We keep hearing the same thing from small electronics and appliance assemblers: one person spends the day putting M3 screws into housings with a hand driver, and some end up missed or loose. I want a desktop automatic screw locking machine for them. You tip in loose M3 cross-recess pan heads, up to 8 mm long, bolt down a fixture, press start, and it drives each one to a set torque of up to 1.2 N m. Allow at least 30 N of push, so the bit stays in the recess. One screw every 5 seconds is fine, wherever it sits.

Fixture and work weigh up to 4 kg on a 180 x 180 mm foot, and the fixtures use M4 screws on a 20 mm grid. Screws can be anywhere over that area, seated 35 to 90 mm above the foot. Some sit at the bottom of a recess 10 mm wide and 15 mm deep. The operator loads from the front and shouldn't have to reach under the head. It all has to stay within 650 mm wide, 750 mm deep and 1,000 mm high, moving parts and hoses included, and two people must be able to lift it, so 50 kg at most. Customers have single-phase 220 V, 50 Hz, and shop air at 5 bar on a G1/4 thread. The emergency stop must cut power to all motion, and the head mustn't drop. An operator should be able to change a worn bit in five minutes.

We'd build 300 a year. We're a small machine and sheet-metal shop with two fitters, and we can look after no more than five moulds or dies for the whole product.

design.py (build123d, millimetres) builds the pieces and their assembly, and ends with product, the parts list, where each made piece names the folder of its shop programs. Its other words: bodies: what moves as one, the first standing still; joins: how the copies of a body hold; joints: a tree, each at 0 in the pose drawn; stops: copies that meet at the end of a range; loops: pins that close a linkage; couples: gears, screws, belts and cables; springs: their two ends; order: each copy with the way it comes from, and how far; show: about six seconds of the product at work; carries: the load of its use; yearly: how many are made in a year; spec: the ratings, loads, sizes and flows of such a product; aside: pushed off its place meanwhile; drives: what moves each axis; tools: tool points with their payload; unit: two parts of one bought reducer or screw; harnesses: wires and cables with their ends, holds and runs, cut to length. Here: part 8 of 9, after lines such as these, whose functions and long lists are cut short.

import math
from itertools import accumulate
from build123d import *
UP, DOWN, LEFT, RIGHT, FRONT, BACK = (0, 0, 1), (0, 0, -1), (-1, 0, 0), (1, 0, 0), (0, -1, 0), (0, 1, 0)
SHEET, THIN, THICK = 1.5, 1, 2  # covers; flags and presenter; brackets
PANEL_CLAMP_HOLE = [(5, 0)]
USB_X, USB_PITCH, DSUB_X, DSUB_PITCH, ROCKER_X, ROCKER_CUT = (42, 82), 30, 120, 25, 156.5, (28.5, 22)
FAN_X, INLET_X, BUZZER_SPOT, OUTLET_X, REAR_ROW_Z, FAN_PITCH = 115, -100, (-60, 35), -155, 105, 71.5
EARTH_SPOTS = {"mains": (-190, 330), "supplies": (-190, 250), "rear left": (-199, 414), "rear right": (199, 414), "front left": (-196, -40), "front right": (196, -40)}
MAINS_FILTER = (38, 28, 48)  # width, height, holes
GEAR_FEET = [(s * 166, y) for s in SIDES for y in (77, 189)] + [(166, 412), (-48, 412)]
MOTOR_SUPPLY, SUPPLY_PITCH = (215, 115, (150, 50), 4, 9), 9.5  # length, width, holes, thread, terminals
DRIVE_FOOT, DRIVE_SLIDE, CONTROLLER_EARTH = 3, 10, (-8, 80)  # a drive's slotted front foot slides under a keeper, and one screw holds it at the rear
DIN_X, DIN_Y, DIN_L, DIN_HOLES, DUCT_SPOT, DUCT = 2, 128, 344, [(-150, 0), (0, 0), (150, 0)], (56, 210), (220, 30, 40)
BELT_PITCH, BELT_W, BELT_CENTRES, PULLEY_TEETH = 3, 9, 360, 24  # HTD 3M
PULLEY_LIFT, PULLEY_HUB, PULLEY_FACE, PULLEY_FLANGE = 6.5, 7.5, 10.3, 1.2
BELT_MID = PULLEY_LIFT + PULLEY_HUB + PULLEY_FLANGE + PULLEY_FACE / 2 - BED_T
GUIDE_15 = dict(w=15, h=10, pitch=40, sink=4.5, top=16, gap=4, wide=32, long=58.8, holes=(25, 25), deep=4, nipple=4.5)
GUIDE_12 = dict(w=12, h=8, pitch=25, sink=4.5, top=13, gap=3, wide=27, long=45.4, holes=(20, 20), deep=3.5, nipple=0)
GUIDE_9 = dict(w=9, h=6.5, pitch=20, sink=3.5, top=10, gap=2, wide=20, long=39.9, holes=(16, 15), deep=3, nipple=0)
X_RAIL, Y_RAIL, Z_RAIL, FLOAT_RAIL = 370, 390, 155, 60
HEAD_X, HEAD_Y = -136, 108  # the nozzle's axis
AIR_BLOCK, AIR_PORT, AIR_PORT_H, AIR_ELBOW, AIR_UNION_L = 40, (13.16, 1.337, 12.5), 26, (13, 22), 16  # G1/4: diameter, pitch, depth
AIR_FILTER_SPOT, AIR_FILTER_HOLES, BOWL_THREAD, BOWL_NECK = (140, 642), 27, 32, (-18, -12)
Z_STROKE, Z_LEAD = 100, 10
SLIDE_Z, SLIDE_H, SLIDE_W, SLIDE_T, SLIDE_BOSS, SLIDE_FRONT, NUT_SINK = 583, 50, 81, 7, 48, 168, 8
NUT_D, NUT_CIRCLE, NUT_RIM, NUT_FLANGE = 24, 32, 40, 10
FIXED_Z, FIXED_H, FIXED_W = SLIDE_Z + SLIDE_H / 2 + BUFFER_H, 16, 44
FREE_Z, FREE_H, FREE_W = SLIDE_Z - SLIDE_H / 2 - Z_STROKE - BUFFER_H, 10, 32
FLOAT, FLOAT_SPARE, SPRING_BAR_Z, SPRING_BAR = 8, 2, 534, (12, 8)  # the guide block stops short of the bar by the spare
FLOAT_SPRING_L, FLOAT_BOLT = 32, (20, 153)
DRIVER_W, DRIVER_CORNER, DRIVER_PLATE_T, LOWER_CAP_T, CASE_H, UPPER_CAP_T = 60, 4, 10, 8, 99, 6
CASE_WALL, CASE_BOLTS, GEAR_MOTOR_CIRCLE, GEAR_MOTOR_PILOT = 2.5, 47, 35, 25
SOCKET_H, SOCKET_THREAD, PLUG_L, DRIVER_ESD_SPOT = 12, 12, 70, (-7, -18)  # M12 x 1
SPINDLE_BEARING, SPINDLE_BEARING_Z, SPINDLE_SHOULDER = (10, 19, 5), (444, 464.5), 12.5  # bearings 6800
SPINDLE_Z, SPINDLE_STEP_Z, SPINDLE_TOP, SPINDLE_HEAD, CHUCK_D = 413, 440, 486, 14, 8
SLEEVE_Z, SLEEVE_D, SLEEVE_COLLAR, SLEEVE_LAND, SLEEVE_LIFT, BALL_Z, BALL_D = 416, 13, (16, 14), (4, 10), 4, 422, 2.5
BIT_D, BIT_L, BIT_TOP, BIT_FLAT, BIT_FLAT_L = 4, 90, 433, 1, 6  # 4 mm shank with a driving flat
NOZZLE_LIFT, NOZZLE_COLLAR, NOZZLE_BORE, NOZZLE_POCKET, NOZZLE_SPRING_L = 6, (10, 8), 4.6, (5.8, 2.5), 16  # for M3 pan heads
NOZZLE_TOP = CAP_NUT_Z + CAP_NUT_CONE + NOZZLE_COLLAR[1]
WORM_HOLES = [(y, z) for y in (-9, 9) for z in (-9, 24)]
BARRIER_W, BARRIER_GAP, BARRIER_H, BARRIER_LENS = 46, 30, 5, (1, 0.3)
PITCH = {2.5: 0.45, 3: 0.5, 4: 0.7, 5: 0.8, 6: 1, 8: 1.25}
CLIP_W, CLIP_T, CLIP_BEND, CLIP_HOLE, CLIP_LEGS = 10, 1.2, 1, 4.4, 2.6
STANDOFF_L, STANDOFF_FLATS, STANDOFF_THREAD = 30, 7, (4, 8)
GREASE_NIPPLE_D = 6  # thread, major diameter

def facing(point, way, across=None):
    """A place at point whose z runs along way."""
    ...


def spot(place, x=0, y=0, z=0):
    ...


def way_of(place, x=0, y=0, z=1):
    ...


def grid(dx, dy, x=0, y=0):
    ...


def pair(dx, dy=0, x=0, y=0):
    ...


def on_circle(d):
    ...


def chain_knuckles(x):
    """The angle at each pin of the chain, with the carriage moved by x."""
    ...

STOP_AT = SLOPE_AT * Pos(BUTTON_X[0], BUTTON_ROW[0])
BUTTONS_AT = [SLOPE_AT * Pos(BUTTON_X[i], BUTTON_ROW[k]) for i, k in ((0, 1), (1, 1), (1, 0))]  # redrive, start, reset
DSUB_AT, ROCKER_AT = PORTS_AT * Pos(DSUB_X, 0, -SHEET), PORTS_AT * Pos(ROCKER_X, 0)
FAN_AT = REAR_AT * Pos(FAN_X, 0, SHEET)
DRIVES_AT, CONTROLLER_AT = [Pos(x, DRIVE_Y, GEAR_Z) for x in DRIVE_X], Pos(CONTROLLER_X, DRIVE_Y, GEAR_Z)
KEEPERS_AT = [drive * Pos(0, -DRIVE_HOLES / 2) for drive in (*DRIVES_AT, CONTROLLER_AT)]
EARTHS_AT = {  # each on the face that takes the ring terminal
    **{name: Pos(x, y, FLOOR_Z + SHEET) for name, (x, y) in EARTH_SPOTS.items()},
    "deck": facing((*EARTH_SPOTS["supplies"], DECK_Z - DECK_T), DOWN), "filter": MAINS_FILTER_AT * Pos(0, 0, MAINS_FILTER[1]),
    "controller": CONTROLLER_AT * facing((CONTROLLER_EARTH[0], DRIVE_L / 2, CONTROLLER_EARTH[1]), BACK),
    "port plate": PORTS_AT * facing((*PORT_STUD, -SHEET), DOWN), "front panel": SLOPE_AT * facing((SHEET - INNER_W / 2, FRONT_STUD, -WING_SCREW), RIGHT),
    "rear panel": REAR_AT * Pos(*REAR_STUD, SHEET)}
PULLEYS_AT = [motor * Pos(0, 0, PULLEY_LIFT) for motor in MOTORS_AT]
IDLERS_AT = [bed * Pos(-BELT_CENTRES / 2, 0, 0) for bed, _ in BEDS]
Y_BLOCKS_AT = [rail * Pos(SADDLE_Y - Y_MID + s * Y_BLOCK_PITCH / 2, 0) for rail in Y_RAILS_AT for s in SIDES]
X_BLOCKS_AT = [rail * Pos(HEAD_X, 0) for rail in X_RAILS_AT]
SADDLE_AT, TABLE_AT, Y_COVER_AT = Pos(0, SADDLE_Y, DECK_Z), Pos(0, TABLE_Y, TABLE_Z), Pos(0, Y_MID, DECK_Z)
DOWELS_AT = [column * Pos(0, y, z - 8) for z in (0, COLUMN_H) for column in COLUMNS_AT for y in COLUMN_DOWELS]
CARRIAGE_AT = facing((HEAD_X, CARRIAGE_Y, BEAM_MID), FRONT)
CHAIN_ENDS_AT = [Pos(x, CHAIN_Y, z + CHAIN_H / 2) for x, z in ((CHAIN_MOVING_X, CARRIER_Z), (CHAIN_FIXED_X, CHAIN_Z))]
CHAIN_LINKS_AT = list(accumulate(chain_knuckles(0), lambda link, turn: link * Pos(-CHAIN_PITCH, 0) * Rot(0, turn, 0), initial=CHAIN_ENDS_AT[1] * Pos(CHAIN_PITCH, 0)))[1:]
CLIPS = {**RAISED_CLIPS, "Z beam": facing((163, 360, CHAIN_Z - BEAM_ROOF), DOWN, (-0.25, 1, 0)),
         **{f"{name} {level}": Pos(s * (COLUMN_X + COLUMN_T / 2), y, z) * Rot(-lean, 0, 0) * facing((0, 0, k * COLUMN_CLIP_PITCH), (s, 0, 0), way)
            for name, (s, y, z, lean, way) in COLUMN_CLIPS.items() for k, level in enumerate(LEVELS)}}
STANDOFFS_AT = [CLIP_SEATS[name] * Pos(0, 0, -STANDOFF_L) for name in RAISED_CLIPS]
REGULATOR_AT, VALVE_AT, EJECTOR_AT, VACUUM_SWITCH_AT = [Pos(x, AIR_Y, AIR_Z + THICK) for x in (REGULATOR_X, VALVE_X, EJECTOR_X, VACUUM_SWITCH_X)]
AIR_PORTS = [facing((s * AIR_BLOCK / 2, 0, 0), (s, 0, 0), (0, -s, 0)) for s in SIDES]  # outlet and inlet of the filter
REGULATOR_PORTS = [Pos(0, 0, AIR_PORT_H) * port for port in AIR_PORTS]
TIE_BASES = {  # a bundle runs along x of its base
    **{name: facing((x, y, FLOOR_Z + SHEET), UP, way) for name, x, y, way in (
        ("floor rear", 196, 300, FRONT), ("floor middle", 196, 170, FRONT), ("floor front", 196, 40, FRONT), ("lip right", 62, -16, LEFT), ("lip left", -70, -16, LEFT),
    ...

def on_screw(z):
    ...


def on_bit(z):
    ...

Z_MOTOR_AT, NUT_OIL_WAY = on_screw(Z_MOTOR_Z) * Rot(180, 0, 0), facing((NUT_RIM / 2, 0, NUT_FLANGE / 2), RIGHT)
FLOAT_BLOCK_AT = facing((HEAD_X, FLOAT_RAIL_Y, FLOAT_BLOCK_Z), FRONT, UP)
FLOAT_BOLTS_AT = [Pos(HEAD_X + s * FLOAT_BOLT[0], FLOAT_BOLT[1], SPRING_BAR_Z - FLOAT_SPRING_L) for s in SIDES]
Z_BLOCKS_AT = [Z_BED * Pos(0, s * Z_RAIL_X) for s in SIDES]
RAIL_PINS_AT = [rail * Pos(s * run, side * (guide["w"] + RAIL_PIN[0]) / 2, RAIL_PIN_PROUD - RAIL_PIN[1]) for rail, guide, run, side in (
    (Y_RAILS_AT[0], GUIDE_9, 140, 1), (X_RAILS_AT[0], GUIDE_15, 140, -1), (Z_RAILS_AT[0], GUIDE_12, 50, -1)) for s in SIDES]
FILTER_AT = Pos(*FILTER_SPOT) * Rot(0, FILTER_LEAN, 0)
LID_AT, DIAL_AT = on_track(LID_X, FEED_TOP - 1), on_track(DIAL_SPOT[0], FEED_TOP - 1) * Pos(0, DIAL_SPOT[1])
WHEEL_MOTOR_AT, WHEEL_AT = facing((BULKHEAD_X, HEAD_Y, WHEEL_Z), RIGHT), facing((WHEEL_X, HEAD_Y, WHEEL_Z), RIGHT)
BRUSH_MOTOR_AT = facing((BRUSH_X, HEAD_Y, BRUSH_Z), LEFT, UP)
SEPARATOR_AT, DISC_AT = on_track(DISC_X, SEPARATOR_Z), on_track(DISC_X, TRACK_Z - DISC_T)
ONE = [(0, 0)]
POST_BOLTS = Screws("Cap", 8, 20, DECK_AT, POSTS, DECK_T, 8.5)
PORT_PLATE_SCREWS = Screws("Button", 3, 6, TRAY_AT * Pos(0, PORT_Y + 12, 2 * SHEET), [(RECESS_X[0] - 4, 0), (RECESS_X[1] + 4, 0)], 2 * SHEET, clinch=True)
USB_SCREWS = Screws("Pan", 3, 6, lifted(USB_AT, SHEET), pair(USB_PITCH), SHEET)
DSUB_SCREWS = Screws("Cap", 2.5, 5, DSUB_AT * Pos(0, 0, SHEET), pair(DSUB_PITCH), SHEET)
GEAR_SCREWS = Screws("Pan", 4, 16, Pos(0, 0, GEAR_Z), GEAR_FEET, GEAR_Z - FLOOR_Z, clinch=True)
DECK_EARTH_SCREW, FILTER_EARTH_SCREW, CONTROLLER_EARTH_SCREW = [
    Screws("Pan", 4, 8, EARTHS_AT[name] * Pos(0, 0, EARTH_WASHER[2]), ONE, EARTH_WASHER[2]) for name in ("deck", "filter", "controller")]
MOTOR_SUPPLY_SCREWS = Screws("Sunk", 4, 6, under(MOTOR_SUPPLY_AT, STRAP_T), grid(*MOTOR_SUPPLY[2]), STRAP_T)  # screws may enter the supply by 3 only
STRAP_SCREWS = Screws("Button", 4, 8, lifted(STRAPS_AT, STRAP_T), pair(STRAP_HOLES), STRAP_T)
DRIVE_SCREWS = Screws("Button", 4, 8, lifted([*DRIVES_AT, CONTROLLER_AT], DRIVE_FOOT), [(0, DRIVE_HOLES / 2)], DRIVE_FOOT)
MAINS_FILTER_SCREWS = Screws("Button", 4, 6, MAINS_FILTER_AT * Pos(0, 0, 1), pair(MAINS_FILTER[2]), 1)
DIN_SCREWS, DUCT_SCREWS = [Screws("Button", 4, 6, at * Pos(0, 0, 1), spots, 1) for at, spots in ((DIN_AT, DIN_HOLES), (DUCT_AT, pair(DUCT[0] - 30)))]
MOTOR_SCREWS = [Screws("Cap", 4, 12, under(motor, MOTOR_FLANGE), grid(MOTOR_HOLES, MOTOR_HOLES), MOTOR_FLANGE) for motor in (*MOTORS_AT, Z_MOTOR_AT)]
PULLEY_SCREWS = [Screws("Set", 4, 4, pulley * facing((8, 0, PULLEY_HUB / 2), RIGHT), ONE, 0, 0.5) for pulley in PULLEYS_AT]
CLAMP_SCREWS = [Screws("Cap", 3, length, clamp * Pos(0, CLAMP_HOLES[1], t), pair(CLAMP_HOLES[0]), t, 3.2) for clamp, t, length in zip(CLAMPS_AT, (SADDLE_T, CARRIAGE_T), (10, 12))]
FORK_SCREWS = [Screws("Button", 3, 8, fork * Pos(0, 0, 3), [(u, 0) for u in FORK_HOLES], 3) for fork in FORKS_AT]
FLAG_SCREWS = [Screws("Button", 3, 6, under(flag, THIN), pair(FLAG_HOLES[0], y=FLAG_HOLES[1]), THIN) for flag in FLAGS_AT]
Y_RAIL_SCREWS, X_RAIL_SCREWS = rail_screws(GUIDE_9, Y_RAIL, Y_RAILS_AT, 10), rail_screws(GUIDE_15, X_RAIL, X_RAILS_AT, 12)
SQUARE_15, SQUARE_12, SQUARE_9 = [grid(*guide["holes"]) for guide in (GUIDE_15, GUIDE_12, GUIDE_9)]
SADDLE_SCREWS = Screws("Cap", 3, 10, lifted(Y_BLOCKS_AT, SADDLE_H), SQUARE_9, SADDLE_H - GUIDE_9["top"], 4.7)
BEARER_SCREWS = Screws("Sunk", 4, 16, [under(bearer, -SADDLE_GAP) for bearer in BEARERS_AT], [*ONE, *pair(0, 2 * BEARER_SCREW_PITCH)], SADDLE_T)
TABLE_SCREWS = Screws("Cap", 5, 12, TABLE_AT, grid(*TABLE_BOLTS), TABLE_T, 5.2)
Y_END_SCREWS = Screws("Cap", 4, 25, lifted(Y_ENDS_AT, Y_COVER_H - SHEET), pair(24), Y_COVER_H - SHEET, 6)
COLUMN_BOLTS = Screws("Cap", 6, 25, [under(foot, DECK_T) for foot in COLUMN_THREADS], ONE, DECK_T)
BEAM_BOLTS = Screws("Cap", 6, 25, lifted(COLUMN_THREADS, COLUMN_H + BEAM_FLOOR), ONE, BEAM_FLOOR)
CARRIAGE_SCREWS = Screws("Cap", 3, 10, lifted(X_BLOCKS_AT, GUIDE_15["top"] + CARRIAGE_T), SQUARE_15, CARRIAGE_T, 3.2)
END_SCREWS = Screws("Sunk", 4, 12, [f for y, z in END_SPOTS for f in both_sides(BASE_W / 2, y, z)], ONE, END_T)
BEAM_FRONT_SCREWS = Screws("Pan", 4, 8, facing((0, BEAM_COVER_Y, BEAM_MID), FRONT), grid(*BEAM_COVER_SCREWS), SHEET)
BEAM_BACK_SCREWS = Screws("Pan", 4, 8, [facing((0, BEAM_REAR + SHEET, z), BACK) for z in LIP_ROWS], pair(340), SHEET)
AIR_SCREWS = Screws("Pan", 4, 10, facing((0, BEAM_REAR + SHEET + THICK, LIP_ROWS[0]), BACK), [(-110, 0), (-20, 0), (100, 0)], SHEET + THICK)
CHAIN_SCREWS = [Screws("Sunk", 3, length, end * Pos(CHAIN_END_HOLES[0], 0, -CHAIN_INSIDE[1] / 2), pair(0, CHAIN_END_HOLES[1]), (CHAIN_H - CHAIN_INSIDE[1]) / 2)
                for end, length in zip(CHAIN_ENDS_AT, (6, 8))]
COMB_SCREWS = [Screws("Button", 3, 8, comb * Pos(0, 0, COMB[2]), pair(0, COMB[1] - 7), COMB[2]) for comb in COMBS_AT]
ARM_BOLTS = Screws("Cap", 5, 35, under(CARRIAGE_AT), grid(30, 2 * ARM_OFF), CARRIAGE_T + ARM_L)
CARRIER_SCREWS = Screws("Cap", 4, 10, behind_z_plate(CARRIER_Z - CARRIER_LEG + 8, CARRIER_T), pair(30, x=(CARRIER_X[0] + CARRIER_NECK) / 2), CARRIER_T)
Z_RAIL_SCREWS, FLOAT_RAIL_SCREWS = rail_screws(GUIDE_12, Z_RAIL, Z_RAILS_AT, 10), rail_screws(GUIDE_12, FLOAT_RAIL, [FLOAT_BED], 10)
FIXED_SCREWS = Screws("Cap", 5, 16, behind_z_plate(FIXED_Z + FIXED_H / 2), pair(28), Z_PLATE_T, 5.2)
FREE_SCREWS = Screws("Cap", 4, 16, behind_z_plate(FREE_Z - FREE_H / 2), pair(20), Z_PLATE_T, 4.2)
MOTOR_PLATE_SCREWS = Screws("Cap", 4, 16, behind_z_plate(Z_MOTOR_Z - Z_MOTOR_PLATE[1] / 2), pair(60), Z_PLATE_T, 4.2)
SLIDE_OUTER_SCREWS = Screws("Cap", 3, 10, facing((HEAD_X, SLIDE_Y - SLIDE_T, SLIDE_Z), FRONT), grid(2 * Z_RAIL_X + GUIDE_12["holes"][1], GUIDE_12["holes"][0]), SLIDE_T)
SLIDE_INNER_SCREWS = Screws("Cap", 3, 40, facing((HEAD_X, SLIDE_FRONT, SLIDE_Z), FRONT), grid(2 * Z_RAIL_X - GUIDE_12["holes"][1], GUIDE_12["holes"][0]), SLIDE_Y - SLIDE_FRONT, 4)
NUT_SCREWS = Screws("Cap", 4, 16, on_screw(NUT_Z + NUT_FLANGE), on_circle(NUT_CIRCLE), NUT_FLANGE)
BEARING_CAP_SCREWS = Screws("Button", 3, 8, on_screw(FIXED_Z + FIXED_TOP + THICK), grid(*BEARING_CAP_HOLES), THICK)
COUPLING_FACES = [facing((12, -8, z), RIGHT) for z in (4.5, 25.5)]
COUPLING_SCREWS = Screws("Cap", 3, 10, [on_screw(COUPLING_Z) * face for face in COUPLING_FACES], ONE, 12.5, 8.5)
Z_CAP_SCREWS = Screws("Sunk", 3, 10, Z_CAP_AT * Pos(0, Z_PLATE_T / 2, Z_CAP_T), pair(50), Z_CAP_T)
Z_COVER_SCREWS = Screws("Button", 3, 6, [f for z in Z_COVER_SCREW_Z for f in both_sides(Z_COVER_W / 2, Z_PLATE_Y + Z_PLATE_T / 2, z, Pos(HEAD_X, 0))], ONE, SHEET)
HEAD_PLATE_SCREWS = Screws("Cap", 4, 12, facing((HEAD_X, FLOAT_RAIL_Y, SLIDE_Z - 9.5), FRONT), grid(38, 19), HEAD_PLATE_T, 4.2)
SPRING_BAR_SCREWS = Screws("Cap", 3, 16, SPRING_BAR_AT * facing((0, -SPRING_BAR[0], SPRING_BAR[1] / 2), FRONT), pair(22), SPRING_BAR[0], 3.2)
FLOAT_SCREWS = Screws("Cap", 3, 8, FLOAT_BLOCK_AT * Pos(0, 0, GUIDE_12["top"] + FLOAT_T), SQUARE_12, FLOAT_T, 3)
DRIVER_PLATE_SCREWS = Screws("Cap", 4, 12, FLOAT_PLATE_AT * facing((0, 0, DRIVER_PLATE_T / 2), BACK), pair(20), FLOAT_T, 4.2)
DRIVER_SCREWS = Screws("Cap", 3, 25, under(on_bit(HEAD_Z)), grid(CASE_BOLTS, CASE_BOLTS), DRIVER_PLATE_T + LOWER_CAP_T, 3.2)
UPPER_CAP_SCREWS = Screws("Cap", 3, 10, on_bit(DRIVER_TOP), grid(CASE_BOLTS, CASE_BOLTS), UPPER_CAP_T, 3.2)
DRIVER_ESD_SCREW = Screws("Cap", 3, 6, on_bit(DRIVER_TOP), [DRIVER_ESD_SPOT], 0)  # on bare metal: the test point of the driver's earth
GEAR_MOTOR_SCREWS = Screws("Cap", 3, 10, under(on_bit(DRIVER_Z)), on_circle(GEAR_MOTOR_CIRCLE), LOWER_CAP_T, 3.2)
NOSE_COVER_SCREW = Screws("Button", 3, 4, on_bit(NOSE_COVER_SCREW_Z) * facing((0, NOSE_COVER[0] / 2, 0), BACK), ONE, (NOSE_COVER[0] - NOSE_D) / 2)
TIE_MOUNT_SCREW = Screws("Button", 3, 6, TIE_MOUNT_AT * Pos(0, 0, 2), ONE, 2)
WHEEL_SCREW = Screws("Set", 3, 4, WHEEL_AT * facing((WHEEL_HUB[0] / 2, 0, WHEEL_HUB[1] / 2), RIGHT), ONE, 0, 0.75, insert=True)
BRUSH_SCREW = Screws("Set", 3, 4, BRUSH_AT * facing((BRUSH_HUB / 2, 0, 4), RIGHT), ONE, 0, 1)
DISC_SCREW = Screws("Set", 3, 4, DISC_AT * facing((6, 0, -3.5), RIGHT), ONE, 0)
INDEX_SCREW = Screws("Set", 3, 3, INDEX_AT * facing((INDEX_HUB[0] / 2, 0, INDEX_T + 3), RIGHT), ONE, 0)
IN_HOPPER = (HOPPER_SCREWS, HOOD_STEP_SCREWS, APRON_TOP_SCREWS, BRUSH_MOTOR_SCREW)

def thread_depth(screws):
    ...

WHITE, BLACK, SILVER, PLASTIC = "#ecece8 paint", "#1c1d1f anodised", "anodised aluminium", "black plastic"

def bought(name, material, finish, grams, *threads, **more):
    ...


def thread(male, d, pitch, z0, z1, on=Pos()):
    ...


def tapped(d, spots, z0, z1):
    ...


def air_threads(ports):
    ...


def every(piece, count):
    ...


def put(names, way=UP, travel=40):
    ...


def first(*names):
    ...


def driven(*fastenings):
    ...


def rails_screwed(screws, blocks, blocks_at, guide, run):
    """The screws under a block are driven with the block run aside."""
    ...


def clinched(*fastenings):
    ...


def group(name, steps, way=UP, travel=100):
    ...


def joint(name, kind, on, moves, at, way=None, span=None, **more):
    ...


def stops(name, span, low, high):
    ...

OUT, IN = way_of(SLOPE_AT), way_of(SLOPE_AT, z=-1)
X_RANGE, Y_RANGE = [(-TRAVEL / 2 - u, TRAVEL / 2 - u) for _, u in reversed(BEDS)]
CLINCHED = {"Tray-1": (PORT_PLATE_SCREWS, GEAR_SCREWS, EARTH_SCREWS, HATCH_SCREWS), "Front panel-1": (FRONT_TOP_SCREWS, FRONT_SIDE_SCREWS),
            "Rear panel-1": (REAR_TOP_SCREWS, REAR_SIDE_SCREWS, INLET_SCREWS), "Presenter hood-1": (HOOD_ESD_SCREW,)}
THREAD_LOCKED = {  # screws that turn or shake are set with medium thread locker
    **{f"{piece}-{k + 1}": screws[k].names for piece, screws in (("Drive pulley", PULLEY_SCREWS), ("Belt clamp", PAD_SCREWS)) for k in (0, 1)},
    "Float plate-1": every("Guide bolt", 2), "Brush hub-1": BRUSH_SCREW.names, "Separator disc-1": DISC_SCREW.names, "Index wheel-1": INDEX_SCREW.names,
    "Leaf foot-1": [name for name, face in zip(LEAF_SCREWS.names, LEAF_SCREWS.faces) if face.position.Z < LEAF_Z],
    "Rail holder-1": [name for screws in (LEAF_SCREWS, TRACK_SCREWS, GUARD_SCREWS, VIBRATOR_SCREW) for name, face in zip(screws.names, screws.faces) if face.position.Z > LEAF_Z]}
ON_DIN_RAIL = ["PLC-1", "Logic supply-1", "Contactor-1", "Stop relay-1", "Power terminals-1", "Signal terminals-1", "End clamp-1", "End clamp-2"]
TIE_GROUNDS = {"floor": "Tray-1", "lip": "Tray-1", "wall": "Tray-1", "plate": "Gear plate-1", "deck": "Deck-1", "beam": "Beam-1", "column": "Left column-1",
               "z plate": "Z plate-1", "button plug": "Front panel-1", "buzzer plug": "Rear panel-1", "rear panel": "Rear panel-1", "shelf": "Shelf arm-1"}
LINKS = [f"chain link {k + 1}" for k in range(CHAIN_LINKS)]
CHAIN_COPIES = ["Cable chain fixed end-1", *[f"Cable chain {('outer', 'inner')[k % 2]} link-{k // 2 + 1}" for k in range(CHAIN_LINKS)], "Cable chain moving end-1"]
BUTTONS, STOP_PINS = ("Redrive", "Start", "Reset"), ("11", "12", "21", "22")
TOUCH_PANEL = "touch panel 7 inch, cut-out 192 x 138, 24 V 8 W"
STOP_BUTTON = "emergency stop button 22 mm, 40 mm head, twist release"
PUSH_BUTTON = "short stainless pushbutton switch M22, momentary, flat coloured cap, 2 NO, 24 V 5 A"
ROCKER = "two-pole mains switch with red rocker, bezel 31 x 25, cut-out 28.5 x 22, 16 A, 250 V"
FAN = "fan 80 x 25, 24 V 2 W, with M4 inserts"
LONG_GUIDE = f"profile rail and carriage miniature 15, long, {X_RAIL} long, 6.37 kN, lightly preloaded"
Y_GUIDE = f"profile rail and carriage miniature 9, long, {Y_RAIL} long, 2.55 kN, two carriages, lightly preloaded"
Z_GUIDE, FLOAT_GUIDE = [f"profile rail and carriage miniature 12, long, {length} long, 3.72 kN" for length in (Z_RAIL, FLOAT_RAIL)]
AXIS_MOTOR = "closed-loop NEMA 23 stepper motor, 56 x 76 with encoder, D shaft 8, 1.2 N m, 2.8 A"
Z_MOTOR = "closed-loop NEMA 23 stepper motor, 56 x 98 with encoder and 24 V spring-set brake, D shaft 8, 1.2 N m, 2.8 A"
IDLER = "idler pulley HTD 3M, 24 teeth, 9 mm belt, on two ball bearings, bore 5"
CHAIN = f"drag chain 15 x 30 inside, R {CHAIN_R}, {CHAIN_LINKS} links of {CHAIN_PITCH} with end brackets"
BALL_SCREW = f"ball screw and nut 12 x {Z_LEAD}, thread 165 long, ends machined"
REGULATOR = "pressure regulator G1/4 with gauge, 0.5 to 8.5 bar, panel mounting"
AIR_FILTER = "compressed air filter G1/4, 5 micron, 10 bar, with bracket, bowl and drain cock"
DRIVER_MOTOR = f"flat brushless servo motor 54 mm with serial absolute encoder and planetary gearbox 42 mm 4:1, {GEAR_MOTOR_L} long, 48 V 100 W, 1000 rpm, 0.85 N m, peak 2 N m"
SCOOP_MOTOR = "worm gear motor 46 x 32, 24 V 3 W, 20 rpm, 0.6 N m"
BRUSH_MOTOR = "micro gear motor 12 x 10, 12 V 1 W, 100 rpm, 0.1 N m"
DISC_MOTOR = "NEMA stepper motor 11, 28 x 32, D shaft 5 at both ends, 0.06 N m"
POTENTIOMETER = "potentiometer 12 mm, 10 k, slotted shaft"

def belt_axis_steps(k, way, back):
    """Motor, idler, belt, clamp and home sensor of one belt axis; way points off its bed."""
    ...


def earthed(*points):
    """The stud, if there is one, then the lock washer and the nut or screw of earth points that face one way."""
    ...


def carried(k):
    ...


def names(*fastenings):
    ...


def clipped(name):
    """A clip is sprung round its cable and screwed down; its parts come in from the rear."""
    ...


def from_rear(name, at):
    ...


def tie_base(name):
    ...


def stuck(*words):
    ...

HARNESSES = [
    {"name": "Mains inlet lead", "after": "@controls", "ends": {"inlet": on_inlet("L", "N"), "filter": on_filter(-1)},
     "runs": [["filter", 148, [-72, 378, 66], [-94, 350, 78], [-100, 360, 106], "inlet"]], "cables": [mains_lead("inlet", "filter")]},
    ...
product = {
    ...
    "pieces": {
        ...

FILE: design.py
        "Grommet": bought("rubber grommet for a 20 mm hole, 20 x 15, 1.5 mm panel", "rubber", "black rubber", 1.9, flexible=True),
        "Lead grommet": bought("rubber grommet for a 6 mm hole, 6 x 4, 1.5 mm panel", "rubber", "black rubber", 0.23, flexible=True),
        "Sensor grommet": bought("rubber sleeve grommet for a 4.5 hole, bore 3, cut to 14.5 long", "rubber", "black rubber", 0.2),
        "Tie base": bought("self-adhesive cable tie base 19 x 19", "PA6", "white plastic", 0.8),
        "Tie mount": bought("screw-on cable tie mount 8 x 32", "PA6", "white plastic", 1),
        **{f"P-clip {d}": bought(f"nylon P-clip {d} mm, {CLIP_W} wide, M4, black", "PA6", PLASTIC, grams, flexible=True) for d, grams in ((7, 0.7), (10, 0.85))},
        "Clip washer": {"bought": "ISO7089 M4"},
        "Clip standoff": bought(f"male-female hexagon standoff M4 x {STANDOFF_L} + 8, {STANDOFF_FLATS} across flats, brass", "brass", "brass", 10.8,
                                thread(True, 4, 0.7, -1.05, -STANDOFF_THREAD[1]), *tapped(4, ONE, STANDOFF_L, STANDOFF_L - STANDOFF_THREAD[1])),

        "Touch panel": bought(TOUCH_PANEL, "ABS", PLASTIC, 480),
        "Touch overlay": bought(TOUCH_PANEL, "PET", "#3c4446 plastic", 5),
        "Display": bought(TOUCH_PANEL, "glass", "#a9b8f5 plastic", 35),
        "Panel clamp": bought("hooked mounting clamp M4 of the touch panel", "steel", "zinc steel", 7, *tapped(4, PANEL_CLAMP_HOLE, -13, -6)),
        "Stop collar": bought(STOP_BUTTON, "zinc", "chrome", 14, thread(True, 22, 1.5, 0, -24)),
        "Stop head": bought(STOP_BUTTON, "PC", "#c8282d plastic", 14),
        "Stop contacts": bought("contact block 2 NC with fixing ring M22, 24 V 3 A", "PA6", PLASTIC, 32, thread(False, 22, 1.5, 0, -22.5)),
        "Button body": bought(PUSH_BUTTON, "stainless steel", "stainless steel", 29, thread(True, 22, 1, 0, -16)),
        **{f"{name} button": bought(PUSH_BUTTON, "PC", f"{colour} plastic", 3) for name, colour in zip(BUTTONS, ("#0a82f0", "#1ea564", "#f5a50a"))},
        "Button nut": bought("panel nut M22 x 1", "brass", "nickel", 5, thread(False, 22, 1, 0, 3)),
        "Power switch": bought(ROCKER, "PA6", PLASTIC, 11),
        "Rocker": bought(ROCKER, "PC", "#c81419 plastic", 4),
        "USB socket": bought("USB A panel socket, two M3 at 30", "PVC", PLASTIC, 12, *tapped(3, pair(USB_PITCH), 0, -6)),
        "Debug socket": bought("D-sub 9 panel socket", "PBT", "#2a5caa plastic", 7, *tapped(2.5, pair(DSUB_PITCH), 0, -4.5)),
        "Mains inlet": bought("IEC appliance inlet C14, 10 A, with fuse T4A, screwed, 4.8 mm tabs", "PA6", PLASTIC, 18),
        "Fan frame": bought(FAN, "PBT", PLASTIC, 50, *tapped(4, grid(FAN_PITCH, FAN_PITCH), 0, 8)),
        "Fan rotor": bought(FAN, "PBT", PLASTIC, 28),
        "Buzzer": bought("panel buzzer 16 mm, 24 V 0.5 W", "ABS", PLASTIC, 12, thread(True, 16, 1, 0, -14)),
        "Buzzer nut": bought("panel nut M16 x 1", "brass", "nickel", 3, thread(False, 16, 1, 0, 3)),
        "DC socket": bought("panel connector M8, 4 pins, snap-in, 30 V 3 A", "brass", "nickel", 4, thread(True, 8, 0.5, 0, -8)),
        "Socket nut": bought("panel nut M8 x 0.5", "brass", "nickel", 0.6, thread(False, 8, 0.5, 0, 2)),

        "DC plug": bought("angled cable connector M8, 4 pins, snap-in", "PVC", PLASTIC, 4),
        "Motor supply": bought("enclosed power supply 48 V 350 W, 7.3 A, 215 x 115 x 30", "aluminium", "aluminium", 760, *tapped(4, grid(*MOTOR_SUPPLY[2]), 0, 4)),
        "Logic supply": bought("DIN rail power supply 24 V 92 W, 3.8 A, class II, limited power source, 70 x 90 x 55", "PC-ABS", "dark grey plastic", 270),
        "Stepper drive": bought("closed-loop stepper drive 20 to 80 V, 5 A, pulse, direction and enable, brake output 0.5 A from a 24 V input of its own", "aluminium", "black paint", 280),
        "Driver controller": bought("screwdriver servo controller 24 to 60 V, 100 W, with torque and angle monitoring, RS-485, brake chopper and resistor, M4 thread for its bond", "aluminium",
                                    "dark grey paint", 400, thread(False, 4, PITCH[4], 0, -thread_depth(CONTROLLER_EARTH_SCREW), CONTROLLER_AT.inverse() * EARTHS_AT["controller"])),
        "Mains filter": bought("mains filter 250 V 6 A, 6.3 mm tabs, M4 thread for its bond", "steel", "zinc steel", 75, *tapped(4, ONE, MAINS_FILTER[1], MAINS_FILTER[1] - 9)),
        "DIN rail": bought(f"DIN rail 35 x 7.5, {DIN_L} long", "steel", "zinc steel", 108),
        "Wire duct": bought(f"slotted wire duct 30 x 40, {DUCT[0]} long", "PVC", "grey plastic", 30),
        "Duct lid": bought(f"snap-on duct lid 30, {DUCT[0]} long", "PVC", "grey plastic", 14),
        "PLC": bought("PLC CPU, 16 in, 12 transistor out, 3 pulse axes, RS-485, plug-in terminal blocks, 110 wide, 24 V 12 W", "PC-ABS", "dark grey plastic", 415),
        "Stop relay": bought("emergency stop relay, two channels, monitored reset, 4 NO safety contacts 6 A, plug-in spring terminals, 22.5 wide, 24 V 2.5 W", "PA6", "#e8c21a plastic", 190),
        "Contactor": bought("miniature contactor, 27 wide, 2 poles 12 A at 250 V, mirror contact NC, coil 24 V DC 2.4 W with suppressor", "PA6", "grey plastic", 130),
        "Power terminals": bought("DIN rail distribution terminals 2.5 mm2, push-in, two bridged potentials of 5 ways", "PA6", "grey plastic", 50),
        "Signal terminals": bought("DIN rail three-wire terminals 1.5 mm2, push-in, 13 ways, plus and minus bridged, and the signals of the last three", "PA6", "grey plastic", 117),
        "End clamp": bought("DIN rail end bracket, 6 wide", "PA6", "grey plastic", 7),

        "Y rail": bought(Y_GUIDE, "bearing steel", "ground steel", 148),
        "Y rail block": bought(Y_GUIDE, "bearing steel", "ground steel", 26, *tapped(3, SQUARE_9, 10, 7)),
        "Long rail": bought(LONG_GUIDE, "bearing steel", "ground steel", 390),
        "Long rail block": bought(LONG_GUIDE, "bearing steel", "ground steel", 92, *tapped(3, SQUARE_15, 16, 12)),
        "Z rail": bought(Z_GUIDE, "bearing steel", "ground steel", 100),
        "Z rail block": bought(Z_GUIDE, "bearing steel", "ground steel", 54, *tapped(3, SQUARE_12, 13, 9.5)),
        "Float rail": bought(FLOAT_GUIDE, "bearing steel", "ground steel", 39),
        "Float rail block": bought(FLOAT_GUIDE, "bearing steel", "ground steel", 54, *tapped(3, SQUARE_12, 13, 9.5)),
        "Axis motor": bought(AXIS_MOTOR, "steel", "black paint", 780),
        "Axis motor shaft": bought(AXIS_MOTOR, "steel", "ground steel", 20),
        "Z motor": bought(Z_MOTOR, "steel", "black paint", 1080),
        "Z motor shaft": bought(Z_MOTOR, "steel", "ground steel", 20),
        "Drive pulley": bought("timing pulley HTD 3M, 24 teeth, 9 mm belt, bore 8", "aluminium", "aluminium", 14, thread(False, 4, 0.7, 4, 8, facing((0, 0, PULLEY_HUB / 2), RIGHT))),
        "Idler pulley": bought(IDLER, "aluminium", "aluminium", 11),
        "Idler race": bought(IDLER, "bearing steel", "ground steel", 6),
        "Belt": bought("endless timing belt HTD 3M, 9 wide, steel cords, 792 long", "rubber PU", "black rubber", 18, flexible=True),
        "Home sensor": bought("slotted optical sensor, 5 mm fork, 24 V NPN", "PBT", PLASTIC, 3),
        **{f"Cable chain {part}": bought(CHAIN, "PA6-GF30", PLASTIC, 9) for part in ("outer link", "inner link", "fixed end", "moving end")},
        "Chain comb": bought("strain relief comb, 30 wide, screwed", "PA6-GF30", PLASTIC, 2),
        "Coupling": bought("bellows coupling 25 x 30 with clamping hubs, bores 6 and 8, 2 N m", "aluminium", "aluminium", 30,
                           *[thread(False, 3, 0.5, -12.5, -20.5, face) for face in COUPLING_FACES]),
        "Ball screw": bought(BALL_SCREW, "bearing steel", "bright steel", 160, thread(True, 12, Z_LEAD, 0, FREE_Z + 0.5 - FIXED_Z), thread(True, 8, 1, FIXED_H + 6, FIXED_H)),
        "Ball nut": bought(BALL_SCREW, "bearing steel", "grey steel", 137, thread(False, 12, Z_LEAD, NUT_FLANGE, -30), thread(False, GREASE_NIPPLE_D, 1, 0, -8, NUT_OIL_WAY)),

        "Air filter": bought(AIR_FILTER, "aluminium", "light grey paint", 110, *air_threads(AIR_PORTS), thread(False, BOWL_THREAD, 1.5, *BOWL_NECK)),
        "Air filter bowl": bought(AIR_FILTER, "PC", "clear", 24, thread(True, BOWL_THREAD, 1.5, *BOWL_NECK)),
        "Air union": bought("straight push-in fitting G1/4, tube 6", "brass", "nickel", 14, thread(True, *AIR_PORT[:2], 0, -8)),
        "Regulator": bought(REGULATOR, "aluminium", "light grey paint", 190, thread(True, 30, 1.5, 0, -THICK - 9), *air_threads(REGULATOR_PORTS)),
        "Regulator knob": bought(REGULATOR, "acetal", PLASTIC, 14),
        "Regulator nut": bought("panel nut M30 x 1.5", "acetal", PLASTIC, 5, thread(False, 30, 1.5, 0, -8)),
        "Air fitting": bought("push-in elbow G1/4, tube 6", "brass", "nickel", 16, thread(True, *AIR_PORT[:2], 0, -8)),
        "Air valve": bought("pneumatic solenoid valve 3/2, push-in 6, 24 V DC 2 W, closed at rest", "aluminium", "aluminium", 75, *tapped(3, pair(0, 20), 0, 6)),
        "Ejector": bought("vacuum ejector, nozzle 0.7, -85 kPa, with silencer, push-in 6 and 4", "PBT", "light grey plastic", 25, *tapped(3, pair(0, 20), 0, 6)),
        "Vacuum switch": bought("digital vacuum switch 0 to -101 kPa, 24 V NPN, push-in 4", "PBT", "dark grey plastic", 45, *tapped(3, pair(0, 20), 0, 6)),
        "Elbow": bought("push-in elbow M5, tube 4", "PBT", "white plastic", 4, thread(True, 5, 0.8, 0, -3.5)),
        "Suction tube": bought("PU tube 4 x 2.5, 140 long", "TPU", "clear", 1.3, flexible=True),
        "Line filter": bought("inline vacuum filter, push-in 4", "PC", "#e4e2ea plastic", 6),

        "Driver motor": bought(DRIVER_MOTOR, "steel", "black paint", 620, *tapped(3, on_circle(GEAR_MOTOR_CIRCLE), 0, -7)),
        "Driver motor shaft": bought(DRIVER_MOTOR, "steel", "ground steel", 16),
        "Driver socket": bought("circular panel socket M17, 9 pins", "brass", "nickel", 18, thread(True, 12, 1, 0, -UPPER_CAP_T - 2), thread(True, 17, 1, SOCKET_H + 6, SOCKET_H)),
        "Driver plug": bought("circular plug M17, 9 pins, with bend guard", "PA6", PLASTIC, 22, thread(False, 17, 1, 0, 6)),
        "Bit": bought("screwdriver bit PH1, 4 mm shank with flat, 90 long", "tool steel", "grey steel", 7),

        "Scoop motor": bought(SCOOP_MOTOR, "zinc", "zinc steel", 155, *tapped(3, WORM_HOLES, 0, -7)),
        "Scoop motor shaft": bought(SCOOP_MOTOR, "steel", "ground steel", 7),
        "Brush motor": bought(BRUSH_MOTOR, "steel", "zinc steel", 9),
        "Brush motor shaft": bought(BRUSH_MOTOR, "steel", "ground steel", 1),
        "Bristles": bought("nylon strip brush, back 3, 19 high, 14 long", "PA6", "white plastic", 1),
        "Disc motor": bought(DISC_MOTOR, "steel", "black paint", 105, *tapped(2.5, grid(23, 23), 0, -4)),
        "Disc motor shaft": bought(DISC_MOTOR, "steel", "ground steel", 5),
        "Vibrator": bought("encapsulated vibration motor 8 x 24, 12 V 0.6 W", "steel", "nickel", 6),
        "Screw sensor": bought(f"fork light barrier, {BARRIER_GAP} mm gap, 1 mm beam, 24 V NPN", "zinc", "dark grey paint", 8),
        "Potentiometer": bought(POTENTIOMETER, "steel", "zinc steel", 4, thread(True, 7, 0.75, 2, -THIN)),
        "Potentiometer shaft": bought(POTENTIOMETER, "acetal", "#5a87aa plastic", 0.3),
        "Potentiometer nut": bought("panel nut M7 x 0.75", "brass", "nickel", 0.8, thread(False, 7, 0.75, 0, 2)),
    },
    "bodies": {
        "frame": ["Tray-1"],
        "table": ["Saddle-1", *every("Table bearer", 2), "Table-1", *every("Y rail block", 4), *carried(0), *names(SADDLE_SCREWS, BEARER_SCREWS, TABLE_SCREWS)],
        "carriage": ["X carriage-1", *every("Long rail block", 2), *carried(1), *every("X arm", 2), "Chain carrier-1", "Cable chain moving end-1", "Chain comb-1", "Z plate-1", "Z cover-1", "Z cap-1",
                     *every("Z rail", 2), "Z motor plate-1", "Z motor-1", "Fixed bearing block-1", "Free bearing block-1", *every("Bearing 608 outer", 2),
                     "Bearing 688 outer-1", "Bearing shim-1", "Bearing cap-1", "Buffer-5", "Buffer-6", "Home sensor-3", "Rail pin-5", "Rail pin-6", tie_base("z plate"),
                     *names(CARRIAGE_SCREWS, ARM_BOLTS, CARRIER_SCREWS, Z_RAIL_SCREWS, FIXED_SCREWS, FREE_SCREWS, MOTOR_PLATE_SCREWS, MOTOR_SCREWS[2], FORK_SCREWS[2],
                            BEARING_CAP_SCREWS, Z_CAP_SCREWS, Z_COVER_SCREWS, CHAIN_SCREWS[0], COMB_SCREWS[0])],
        **{link: [copy] for link, copy in zip(LINKS, CHAIN_COPIES[1:])},
        "slide": ["Z slide-1", *every("Z rail block", 2), "Ball nut-1", "Grease nipple-1", "Flag-3", "Head plate-1", "Float rail-1", "Spring bar-1", *every("Float spring", 2),
                  *names(SLIDE_OUTER_SCREWS, SLIDE_INNER_SCREWS, NUT_SCREWS, FLAG_SCREWS[2], HEAD_PLATE_SCREWS, FLOAT_RAIL_SCREWS, SPRING_BAR_SCREWS)],
        "driver": ["Float plate-1", "Float rail block-1", *every("Guide bolt", 2), "Driver plate-1", "Driver lower cap-1", "Driver case-1", "Driver upper cap-1",
                   "Driver socket-1", "Driver plug-1", "Driver motor-1", "Nose-1", "Nose cover-1", *every("Bearing 6800 outer", 2), *every("Bearing sleeve", 2), "Lock ring-1", "Vacuum body-1", "Guide bush-1",
                   "Bush ring-1", "Bit seal-1", "Nozzle spring-1", "Cap nut-1", "Elbow-1", "Suction tube-1", "Line filter-1",
                   *names(FLOAT_SCREWS, DRIVER_PLATE_SCREWS, DRIVER_SCREWS, UPPER_CAP_SCREWS, DRIVER_ESD_SCREW, GEAR_MOTOR_SCREWS, NOSE_COVER_SCREW)],
        "spindle": ["Spindle-1", "Driver motor shaft-1", *every("Bearing 6800 inner", 2), "Spindle spacer-1", "Spindle circlip-1", "Chuck ball-1", "Chuck spring-1", "Chuck circlip-1", "Bit-1"],
        "sleeve": ["Chuck sleeve-1"],
        "nozzle": ["Nozzle-1"],
        **{f"{axis} pulley": [f"Axis motor shaft-{k + 1}", f"Drive pulley-{k + 1}", *PULLEY_SCREWS[k].names] for k, axis in enumerate("yx")},
        **{f"{axis} idler": [f"Idler pulley-{k + 1}"] for k, axis in enumerate("yx")},
        "z screw": ["Ball screw-1", "Coupling-1", "Z motor shaft-1", "Locknut-1", *every("Bearing 608 inner", 2), "Bearing 688 inner-1", *COUPLING_SCREWS.names],
        "scoop wheel": ["Scoop wheel-1", "Scoop motor shaft-1", *WHEEL_SCREW.names, *WHEEL_SCREW.inserts],
        "brush": ["Brush hub-1", "Bristles-1", "Brush motor shaft-1", *BRUSH_SCREW.names],
        "disc": ["Separator disc-1", "Disc motor shaft-1", "Index wheel-1", *names(DISC_SCREW, INDEX_SCREW)],
        "lid": ["Hopper lid-1"],
        "stop head": ["Stop head-1"],
        **{f"{name.lower()} button": [f"{name} button-1"] for name in BUTTONS},
        "rocker": ["Rocker-1"],
        "fan rotor": ["Fan rotor-1"],
        "regulator knob": ["Regulator knob-1"],
        "dial": ["Potentiometer shaft-1"],
    },
    "joins": [
        *[[nut, sheet, "press"] for sheet, fastenings in CLINCHED.items() for screws in fastenings for nut in screws.nuts],
        *[[insert, "Hopper-1", "press"] for screws in IN_HOPPER for insert in screws.inserts], [*WHEEL_SCREW.inserts, "Scoop wheel-1", "press"],  # melted in
        *[[screw, piece, "glue"] for piece, screws in THREAD_LOCKED.items() for screw in screws],
        *[[stud, panel, "press"] for stud, panel in zip(every("Earth stud", 3), ("Port plate-1", "Front panel-1", "Rear panel-1"))],
        ["Display-1", "Touch panel-1", "glue"], ["Touch overlay-1", "Touch panel-1", "glue"],
        ["Power switch-1", "Port plate-1", "snap"], *[[grommet, "Beam back-1", "snap"] for grommet in ("Grommet-1", *every("Lead grommet", 2))],
        *[[unit, "DIN rail-1", "snap"] for unit in ON_DIN_RAIL], ["Duct lid-1", "Wire duct-1", "snap"],
        *[[tie_base(name), ground, "glue"] for word, ground in TIE_GROUNDS.items() for name in TIE_BASES if name.startswith(word)],
        *[[f"Rail pin-{k + 1}", ("Deck-1", "Beam-1", "Z plate-1")[k // 2], "press"] for k in range(len(RAIL_PINS_AT))],
        *[[f"Dowel-{k + 1}", ("Left column-1", "Right column-1")[k // 2 % 2], "press"] for k in range(len(DOWELS_AT))],
        ["Coupling-1", "Ball screw-1", "clamp"], ["Coupling-1", "Z motor shaft-1", "clamp"],
        *[[outer, "Fixed bearing block-1", "press"] for outer in every("Bearing 608 outer", 2)],  # a push fit, clamped by the cap
        *[[inner, "Ball screw-1", "press"] for inner in every("Bearing 608 inner", 2)],  # a push fit, clamped by the locknut
        ["Bearing 688 outer-1", "Free bearing block-1", "press"],
        ["Bearing 688 inner-1", "Ball screw-1", "press"],  # a push fit in which the screw can grow
        *[[outer, "Nose-1", "press"] for outer in every("Bearing 6800 outer", 2)],
        *[[inner, "Spindle-1", "press"] for inner in every("Bearing 6800 inner", 2)],
        ["Spindle circlip-1", "Spindle-1", "snap"], ["Chuck circlip-1", "Spindle-1", "snap"],
        ["Guide bush-1", "Vacuum body-1", "press"], ["Bush ring-1", "Vacuum body-1", "snap"],
        ["Elbow-1", "Suction tube-1", "clamp"], ["Line filter-1", "Suction tube-1", "clamp"],  # the collets of push-in fittings
        ["Bristles-1", "Brush hub-1", "glue"], ["Sensor grommet-1", "Separator block-1", "press"],
        ["DC plug-1", "DC socket-2", "press"],  # plugged in by hand and held by the contact springs
    ],
    "joints": [
        joint("x axis", "slide", "frame", "carriage", CARRIAGE_AT, RIGHT, X_RANGE),
        joint("y axis", "slide", "frame", "table", SADDLE_AT, BACK, Y_RANGE),
        joint("z axis", "slide", "carriage", "slide", on_screw(SLIDE_Z), UP, (-Z_STROKE, 0), after={"x axis": -HEAD_X}),  # no latch: the controller allows the whole stroke only clear of the presenter
        joint("float", "slide", "slide", "driver", FLOAT_BLOCK_AT, UP, (0, FLOAT)),
        joint("bit", "hinge", "driver", "spindle", on_bit(SPINDLE_BEARING_Z[1]), DOWN),
        joint("chuck", "slide", "spindle", "sleeve", on_bit(SLEEVE_Z), UP, (0, SLEEVE_LIFT)),
        joint("nozzle", "slide", "driver", "nozzle", on_bit(NOZZLE_TOP), UP, (0, NOZZLE_LIFT)),
        *[joint(f"{axis} motor", "hinge", "frame", f"{axis} pulley", PULLEYS_AT[k]) for k, axis in enumerate("yx")],
        *[joint(f"{axis} idler", "hinge", "frame", f"{axis} idler", IDLERS_AT[k] * Pos(0, 0, BELT_MID)) for k, axis in enumerate("yx")],
        joint("z screw", "hinge", "carriage", "z screw", on_screw(FIXED_Z)),
        *[joint(link, "hinge", before, link, at, BACK, (round(-turn, 3), round(30 - turn, 3)), limp=True)
          for link, before, at, turn in zip(LINKS, ["frame", *LINKS], CHAIN_LINKS_AT, chain_knuckles(0))],
        joint("scoop wheel", "hinge", "frame", "scoop wheel", WHEEL_MOTOR_AT),
        joint("brush", "hinge", "frame", "brush", BRUSH_MOTOR_AT),
        joint("disc", "hinge", "frame", "disc", SEPARATOR_AT),
        joint("lid", "slide", "frame", "lid", LID_AT, UP, (0, 30), loose=True),
        joint("emergency stop", "slide", "frame", "stop head", STOP_AT, IN, (0, 5)),
        *[joint(name.lower(), "slide", "frame", f"{name.lower()} button", at, IN, (0, 3)) for name, at in zip(BUTTONS, BUTTONS_AT)],
        joint("power", "hinge", "frame", "rocker", ROCKER_AT, DOWN, (0, 16)),
        joint("fan", "hinge", "frame", "fan rotor", FAN_AT),
        joint("air pressure", "hinge", "frame", "regulator knob", REGULATOR_AT),
        joint("vibration", "hinge", "frame", "dial", DIAL_AT, span=(-150, 150)),
    ],
    "stops": [
        *stops("x axis", X_RANGE, ("X carriage-1", "X buffer-1"), ("X carriage-1", "X buffer-2")),
        *stops("y axis", Y_RANGE, ("Saddle-1", "Buffer-1"), ("Saddle-1", "Buffer-2")),
        *stops("z axis", (-Z_STROKE, 0), ("Z slide-1", "Buffer-5"), ("Z slide-1", "Buffer-6")),
        *stops("float", (0, FLOAT), ("Guide bolt-1", "Spring bar-1"), ("Float plate-1", "Spring bar-1")),
        *stops("chuck", (0, SLEEVE_LIFT), ("Chuck sleeve-1", "Chuck circlip-1"), ("Chuck sleeve-1", "Spindle circlip-1")),
        *stops("nozzle", (0, NOZZLE_LIFT), ("Nozzle-1", "Cap nut-1"), ("Nozzle-1", "Vacuum body-1")),
    ],
    "loops": [{"between": [LINKS[-1], "carriage"], "at": spot(CHAIN_ENDS_AT[0]), "axis": list(BACK)}],
    "couples": [
        {"follows": "z screw", "drive": "z axis", "ratio": -360 / Z_LEAD, "between": ["Ball screw-1", "Ball nut-1"], "unit": True},
        *[{"follows": f"{axis} motor", "drive": f"{axis} axis", "ratio": -360 / (PULLEY_TEETH * BELT_PITCH), "between": [f"Drive pulley-{k + 1}", f"Belt clamp-{k + 1}"], "belt": f"Belt-{k + 1}"}
          for k, axis in enumerate("yx")],
        *[{"follows": f"{axis} idler", "drive": f"{axis} motor", "between": [f"Idler pulley-{k + 1}", f"Drive pulley-{k + 1}"], "belt": f"Belt-{k + 1}"} for k, axis in enumerate("yx")],
    ],
    "springs": [
        *[{"copy": f"Float spring-{k + 1}", "from": ["driver", spot(at)], "to": ["slide", spot(at, z=FLOAT_SPRING_L)]} for k, at in enumerate(FLOAT_BOLTS_AT)],
        {"copy": "Chuck spring-1", "from": ["sleeve", spot(on_bit(SLEEVE_Z + SLEEVE_LAND[1]))], "to": ["spindle", spot(on_bit(SPINDLE_STEP_Z))]},
        {"copy": "Nozzle spring-1", "from": ["nozzle", spot(on_bit(NOZZLE_TOP))], "to": ["driver", spot(on_bit(NOZZLE_TOP + NOZZLE_SPRING_L))]},
    ],
    # X and Y: half the holding torque on a pulley of 11.46 radius. Z: a quarter of it on a lead of 10, at 90%.
    "drives": [
        {"joint": "x axis", "by": ["Axis motor-2", "Axis motor shaft-2"], "rated": 52, "peak": 80, "speed": 600, "brake": False},
        {"joint": "y axis", "by": ["Axis motor-1", "Axis motor shaft-1"], "rated": 52, "peak": 80, "speed": 600, "brake": False},
        {"joint": "z axis", "by": ["Z motor-1", "Z motor shaft-1"], "rated": 170, "peak": 340, "speed": 300, "brake": True},
        {"joint": "bit", "by": ["Driver motor-1", "Driver motor shaft-1"], "rated": 0.85, "peak": 2, "speed": 6000, "brake": False},
        {"joint": "scoop wheel", "by": ["Scoop motor-1", "Scoop motor shaft-1"], "rated": 0.6, "peak": 1.2, "speed": 120, "brake": False},
        {"joint": "brush", "by": ["Brush motor-1", "Brush motor shaft-1"], "rated": 0.04, "peak": 0.1, "speed": 600, "brake": False},
        {"joint": "disc", "by": ["Disc motor-1", "Disc motor shaft-1"], "rated": 0.03, "peak": 0.06, "speed": 720, "brake": False},
    ],
    "tools": [{"on": "Table-1", "at": spot(TABLE_AT), "payload_kg": 5}, {"on": "Bit-1", "at": spot(on_bit(BIT_TOP - BIT_L)), "payload_kg": 0.005}],
    "carries": [{"on": ["Table-1"], "newtons": 90}],
    "harnesses": HARNESSES,
    "order": [
        first("Tray-1"), *clinched(*CLINCHED["Tray-1"]), *earthed(*EARTH_SPOTS), *stuck("floor", "lip", "wall"),
        *group("controls", [
            first("Gear plate-1"), *group("motor supply", [first("Motor supply-1"), put(every("Supply strap", 2), DOWN), *driven(MOTOR_SUPPLY_SCREWS)]), *driven(STRAP_SCREWS),
            put(["DIN rail-1", "Wire duct-1", "Mains filter-1"]), *driven(DIN_SCREWS, DUCT_SCREWS, MAINS_FILTER_SCREWS), put(every("Drive keeper", len(KEEPERS_AT)), UP, 8),
            {"put": ["Driver controller-1", *every("Stepper drive", 3)], "path": [[0, DRIVE_SLIDE, 0], [0, 0, 40]]}, *driven(DRIVE_SCREWS),
            *map(put, ON_DIN_RAIL), *earthed("filter"), *earthed("controller"), *stuck("plate")])[:1],
        put(every("Gear plate spacer", len(GEAR_FEET))), put("@controls", UP, 170), *driven(GEAR_SCREWS),
        *group("ports", [
            first("Port plate-1"), *earthed("port plate"), put([*every("USB socket", 2), "Debug socket-1"], BACK), *driven(USB_SCREWS, DSUB_SCREWS), put(["Power switch-1", "Rocker-1"], FRONT)]),
        *driven(PORT_PLATE_SCREWS), put("Duct lid-1"),
        *group("deck", [
            first("Deck-1"), put(["Rail pin-1", "Rail pin-2"]), *earthed("deck"), *stuck("deck"),
            put(every("Post", 4), DOWN), *driven(POST_BOLTS), *belt_axis_steps(0, UP, DOWN),
            put([*every("Y rail", 2), *every("Y rail block", 4)]), *rails_screwed(Y_RAIL_SCREWS, every("Y rail block", 4), Y_BLOCKS_AT, GUIDE_9, 100),
            *group("saddle", [first("Saddle-1"), put(every("Table bearer", 2)), put("Flag-1", DOWN), *driven(BEARER_SCREWS, FLAG_SCREWS[0])]),
            *driven(SADDLE_SCREWS, CLAMP_SCREWS[0]),
            put(every("Y end block", 2)), *driven(Y_END_SCREWS), put(["Buffer-1", "Buffer-3"], BACK, 8), put(["Buffer-2", "Buffer-4"], FRONT, 8),
            *group("left column", [first("Left column-1"), put(["Dowel-1", "Dowel-2"], DOWN), put(["Dowel-5", "Dowel-6"])]),
            *group("right column", [first("Right column-1"), put(["Dowel-3", "Dowel-4"], DOWN), put(["Dowel-7", "Dowel-8"])]),
            *driven(COLUMN_BOLTS)], UP, 120),
        put(every("Foot", 4), DOWN, 25),
        *group("beam", [first("Beam-1"), put(["Rail pin-3", "Rail pin-4"], FRONT)]), *driven(BEAM_BOLTS), *stuck("beam", "column"),

        put("Tie mount-1", RIGHT), *driven(TIE_MOUNT_SCREW),
        *belt_axis_steps(1, FRONT, BACK), *[from_rear(f"Clip standoff-{k + 1}", at) for k, at in enumerate(STANDOFFS_AT)],
        put([*every("Long rail", 2), *every("Long rail block", 2)], FRONT),
        *rails_screwed(X_RAIL_SCREWS, every("Long rail block", 2), X_BLOCKS_AT, GUIDE_15, 100),
        *group("x carriage", [first("X carriage-1"), put("Flag-2", BACK), *driven(FLAG_SCREWS[1])], FRONT), *driven(CARRIAGE_SCREWS, CLAMP_SCREWS[1]),
        put(every("Cover pillar", 4), FRONT, 12),
        *group("left end", [first("Left beam end-1"), put("X buffer-1", RIGHT)], LEFT), *group("right end", [first("Right beam end-1"), put("X buffer-2", LEFT)], RIGHT),
        *driven(END_SCREWS), put("Beam cover-1", FRONT), *driven(BEAM_FRONT_SCREWS),
        *group("z axis", [
            first("Z plate-1"), put(["Rail pin-5", "Rail pin-6"], FRONT), put([*every("Z rail", 2), *every("Z rail block", 2)], FRONT),
            *rails_screwed(Z_RAIL_SCREWS, every("Z rail block", 2), Z_BLOCKS_AT, GUIDE_12, -Z_STROKE), put("Home sensor-3", FRONT), *driven(FORK_SCREWS[2]), *stuck("z plate"),
            *group("ball screw", [
                first("Ball screw-1", "Ball nut-1"), put("Grease nipple-1", RIGHT, 10), put("Z slide-1", DOWN, 180), put("Flag-3", BACK), *driven(NUT_SCREWS, FLAG_SCREWS[2]),
                *group("fixed bearing", [first("Fixed bearing block-1"), put(["Bearing 608 inner-1", "Bearing 608 outer-1"]),
                                         put(["Bearing 608 inner-2", "Bearing 608 outer-2"]), put("Buffer-6", DOWN)]),
                put("Locknut-1"), put("Bearing shim-1"), put("Bearing cap-1"), *driven(BEARING_CAP_SCREWS), put("Coupling-1"),
                *group("free bearing", [first("Free bearing block-1"), put(["Bearing 688 inner-1", "Bearing 688 outer-1"]), put("Buffer-5")], DOWN)], FRONT),
            *driven(SLIDE_OUTER_SCREWS, SLIDE_INNER_SCREWS, FIXED_SCREWS, FREE_SCREWS),
            put("Z motor plate-1", FRONT), *driven(MOTOR_PLATE_SCREWS), put(["Z motor-1", "Z motor shaft-1"], UP, 130), *driven(MOTOR_SCREWS[2], COUPLING_SCREWS),
            put("Chain carrier-1", BACK), *driven(CARRIER_SCREWS)])[:1],
        put(every("X arm", 2), FRONT), put("@z axis", RIGHT, 100), *driven(ARM_BOLTS),
        put("Head plate-1", FRONT), *driven(HEAD_PLATE_SCREWS), put(["Float rail-1", "Float rail block-1"], FRONT),
        *rails_screwed(FLOAT_RAIL_SCREWS, ["Float rail block-1"], [FLOAT_BLOCK_AT], GUIDE_12, -FLOAT_RAIL),  # onto its transport rail
        *group("float bracket", [first("Float plate-1"), put("Driver plate-1", FRONT), *driven(DRIVER_PLATE_SCREWS)], FRONT), *driven(FLOAT_SCREWS),
        put(every("Float spring", 2)), put("Spring bar-1", FRONT), *driven(SPRING_BAR_SCREWS), put(every("Guide bolt", 2), UP, 55),
        put("Z cap-1"), *driven(Z_CAP_SCREWS), put("Z cover-1", FRONT, 170), *driven(Z_COVER_SCREWS),
        *group("spindle", [
            first("Nose-1"),
            *group("chuck", [
                first("Spindle-1"), put(["Bearing 6800 inner-2", "Bearing 6800 outer-2"], DOWN, 60), put("Spindle spacer-1", DOWN, 60), put("Bearing sleeve-1", DOWN, 60),
                put(["Bearing 6800 inner-1", "Bearing 6800 outer-1"], DOWN), put("Spindle circlip-1", DOWN),
                put("Chuck spring-1", DOWN), put("Chuck ball-1", LEFT, 10), put("Chuck sleeve-1", DOWN), put("Chuck circlip-1", DOWN)]),
            put("Bearing sleeve-2"),
            {**put("Bit-1", DOWN), "aside": {"Chuck sleeve-1": [0, 0, SLEEVE_LIFT], "Chuck ball-1": [-0.6, 0, 0]}}], UP, 150),
        *group("driver", [
            first("Driver lower cap-1"), put(["Driver motor-1", "Driver motor shaft-1"]), *driven(GEAR_MOTOR_SCREWS), put("Driver case-1", UP, 100),
            *group("upper cap", [first("Driver upper cap-1"), put("Driver socket-1"), *driven(DRIVER_ESD_SCREW)]), *driven(UPPER_CAP_SCREWS)]),
        *driven(DRIVER_SCREWS), put("Nose cover-1", DOWN, 110), *driven(NOSE_COVER_SCREW),
        *group("vacuum head", [
            first("Vacuum body-1"), put("Bit seal-1"), put("Guide bush-1"), put("Bush ring-1"), put("Lock ring-1"),
            put("Nozzle spring-1", DOWN), put("Nozzle-1", DOWN), put("Cap nut-1", DOWN, 55)], DOWN, 75),
        put("Elbow-1", FRONT, 10), put("Suction tube-1", UP, 20), put("Line filter-1", way_of(FILTER_AT), 20), put("Driver plug-1"),
        put(CHAIN_COPIES, LEFT, 350), put(every("Chain comb", 2)), *driven(*CHAIN_SCREWS, *COMB_SCREWS), *[step for name in CLIPS for step in clipped(name)],
        *group("beam back", [first("Beam back-1"), put(["Grommet-1", *every("Lead grommet", 2)], BACK)], BACK), *driven(BEAM_BACK_SCREWS), put("Air shelf-1", BACK), *driven(AIR_SCREWS),
        put(["Regulator-1", "Regulator knob-1"], UP, 60), put("Regulator nut-1", DOWN, 50), put("Air fitting-1", LEFT, 12), put("Air fitting-2", RIGHT, 12),
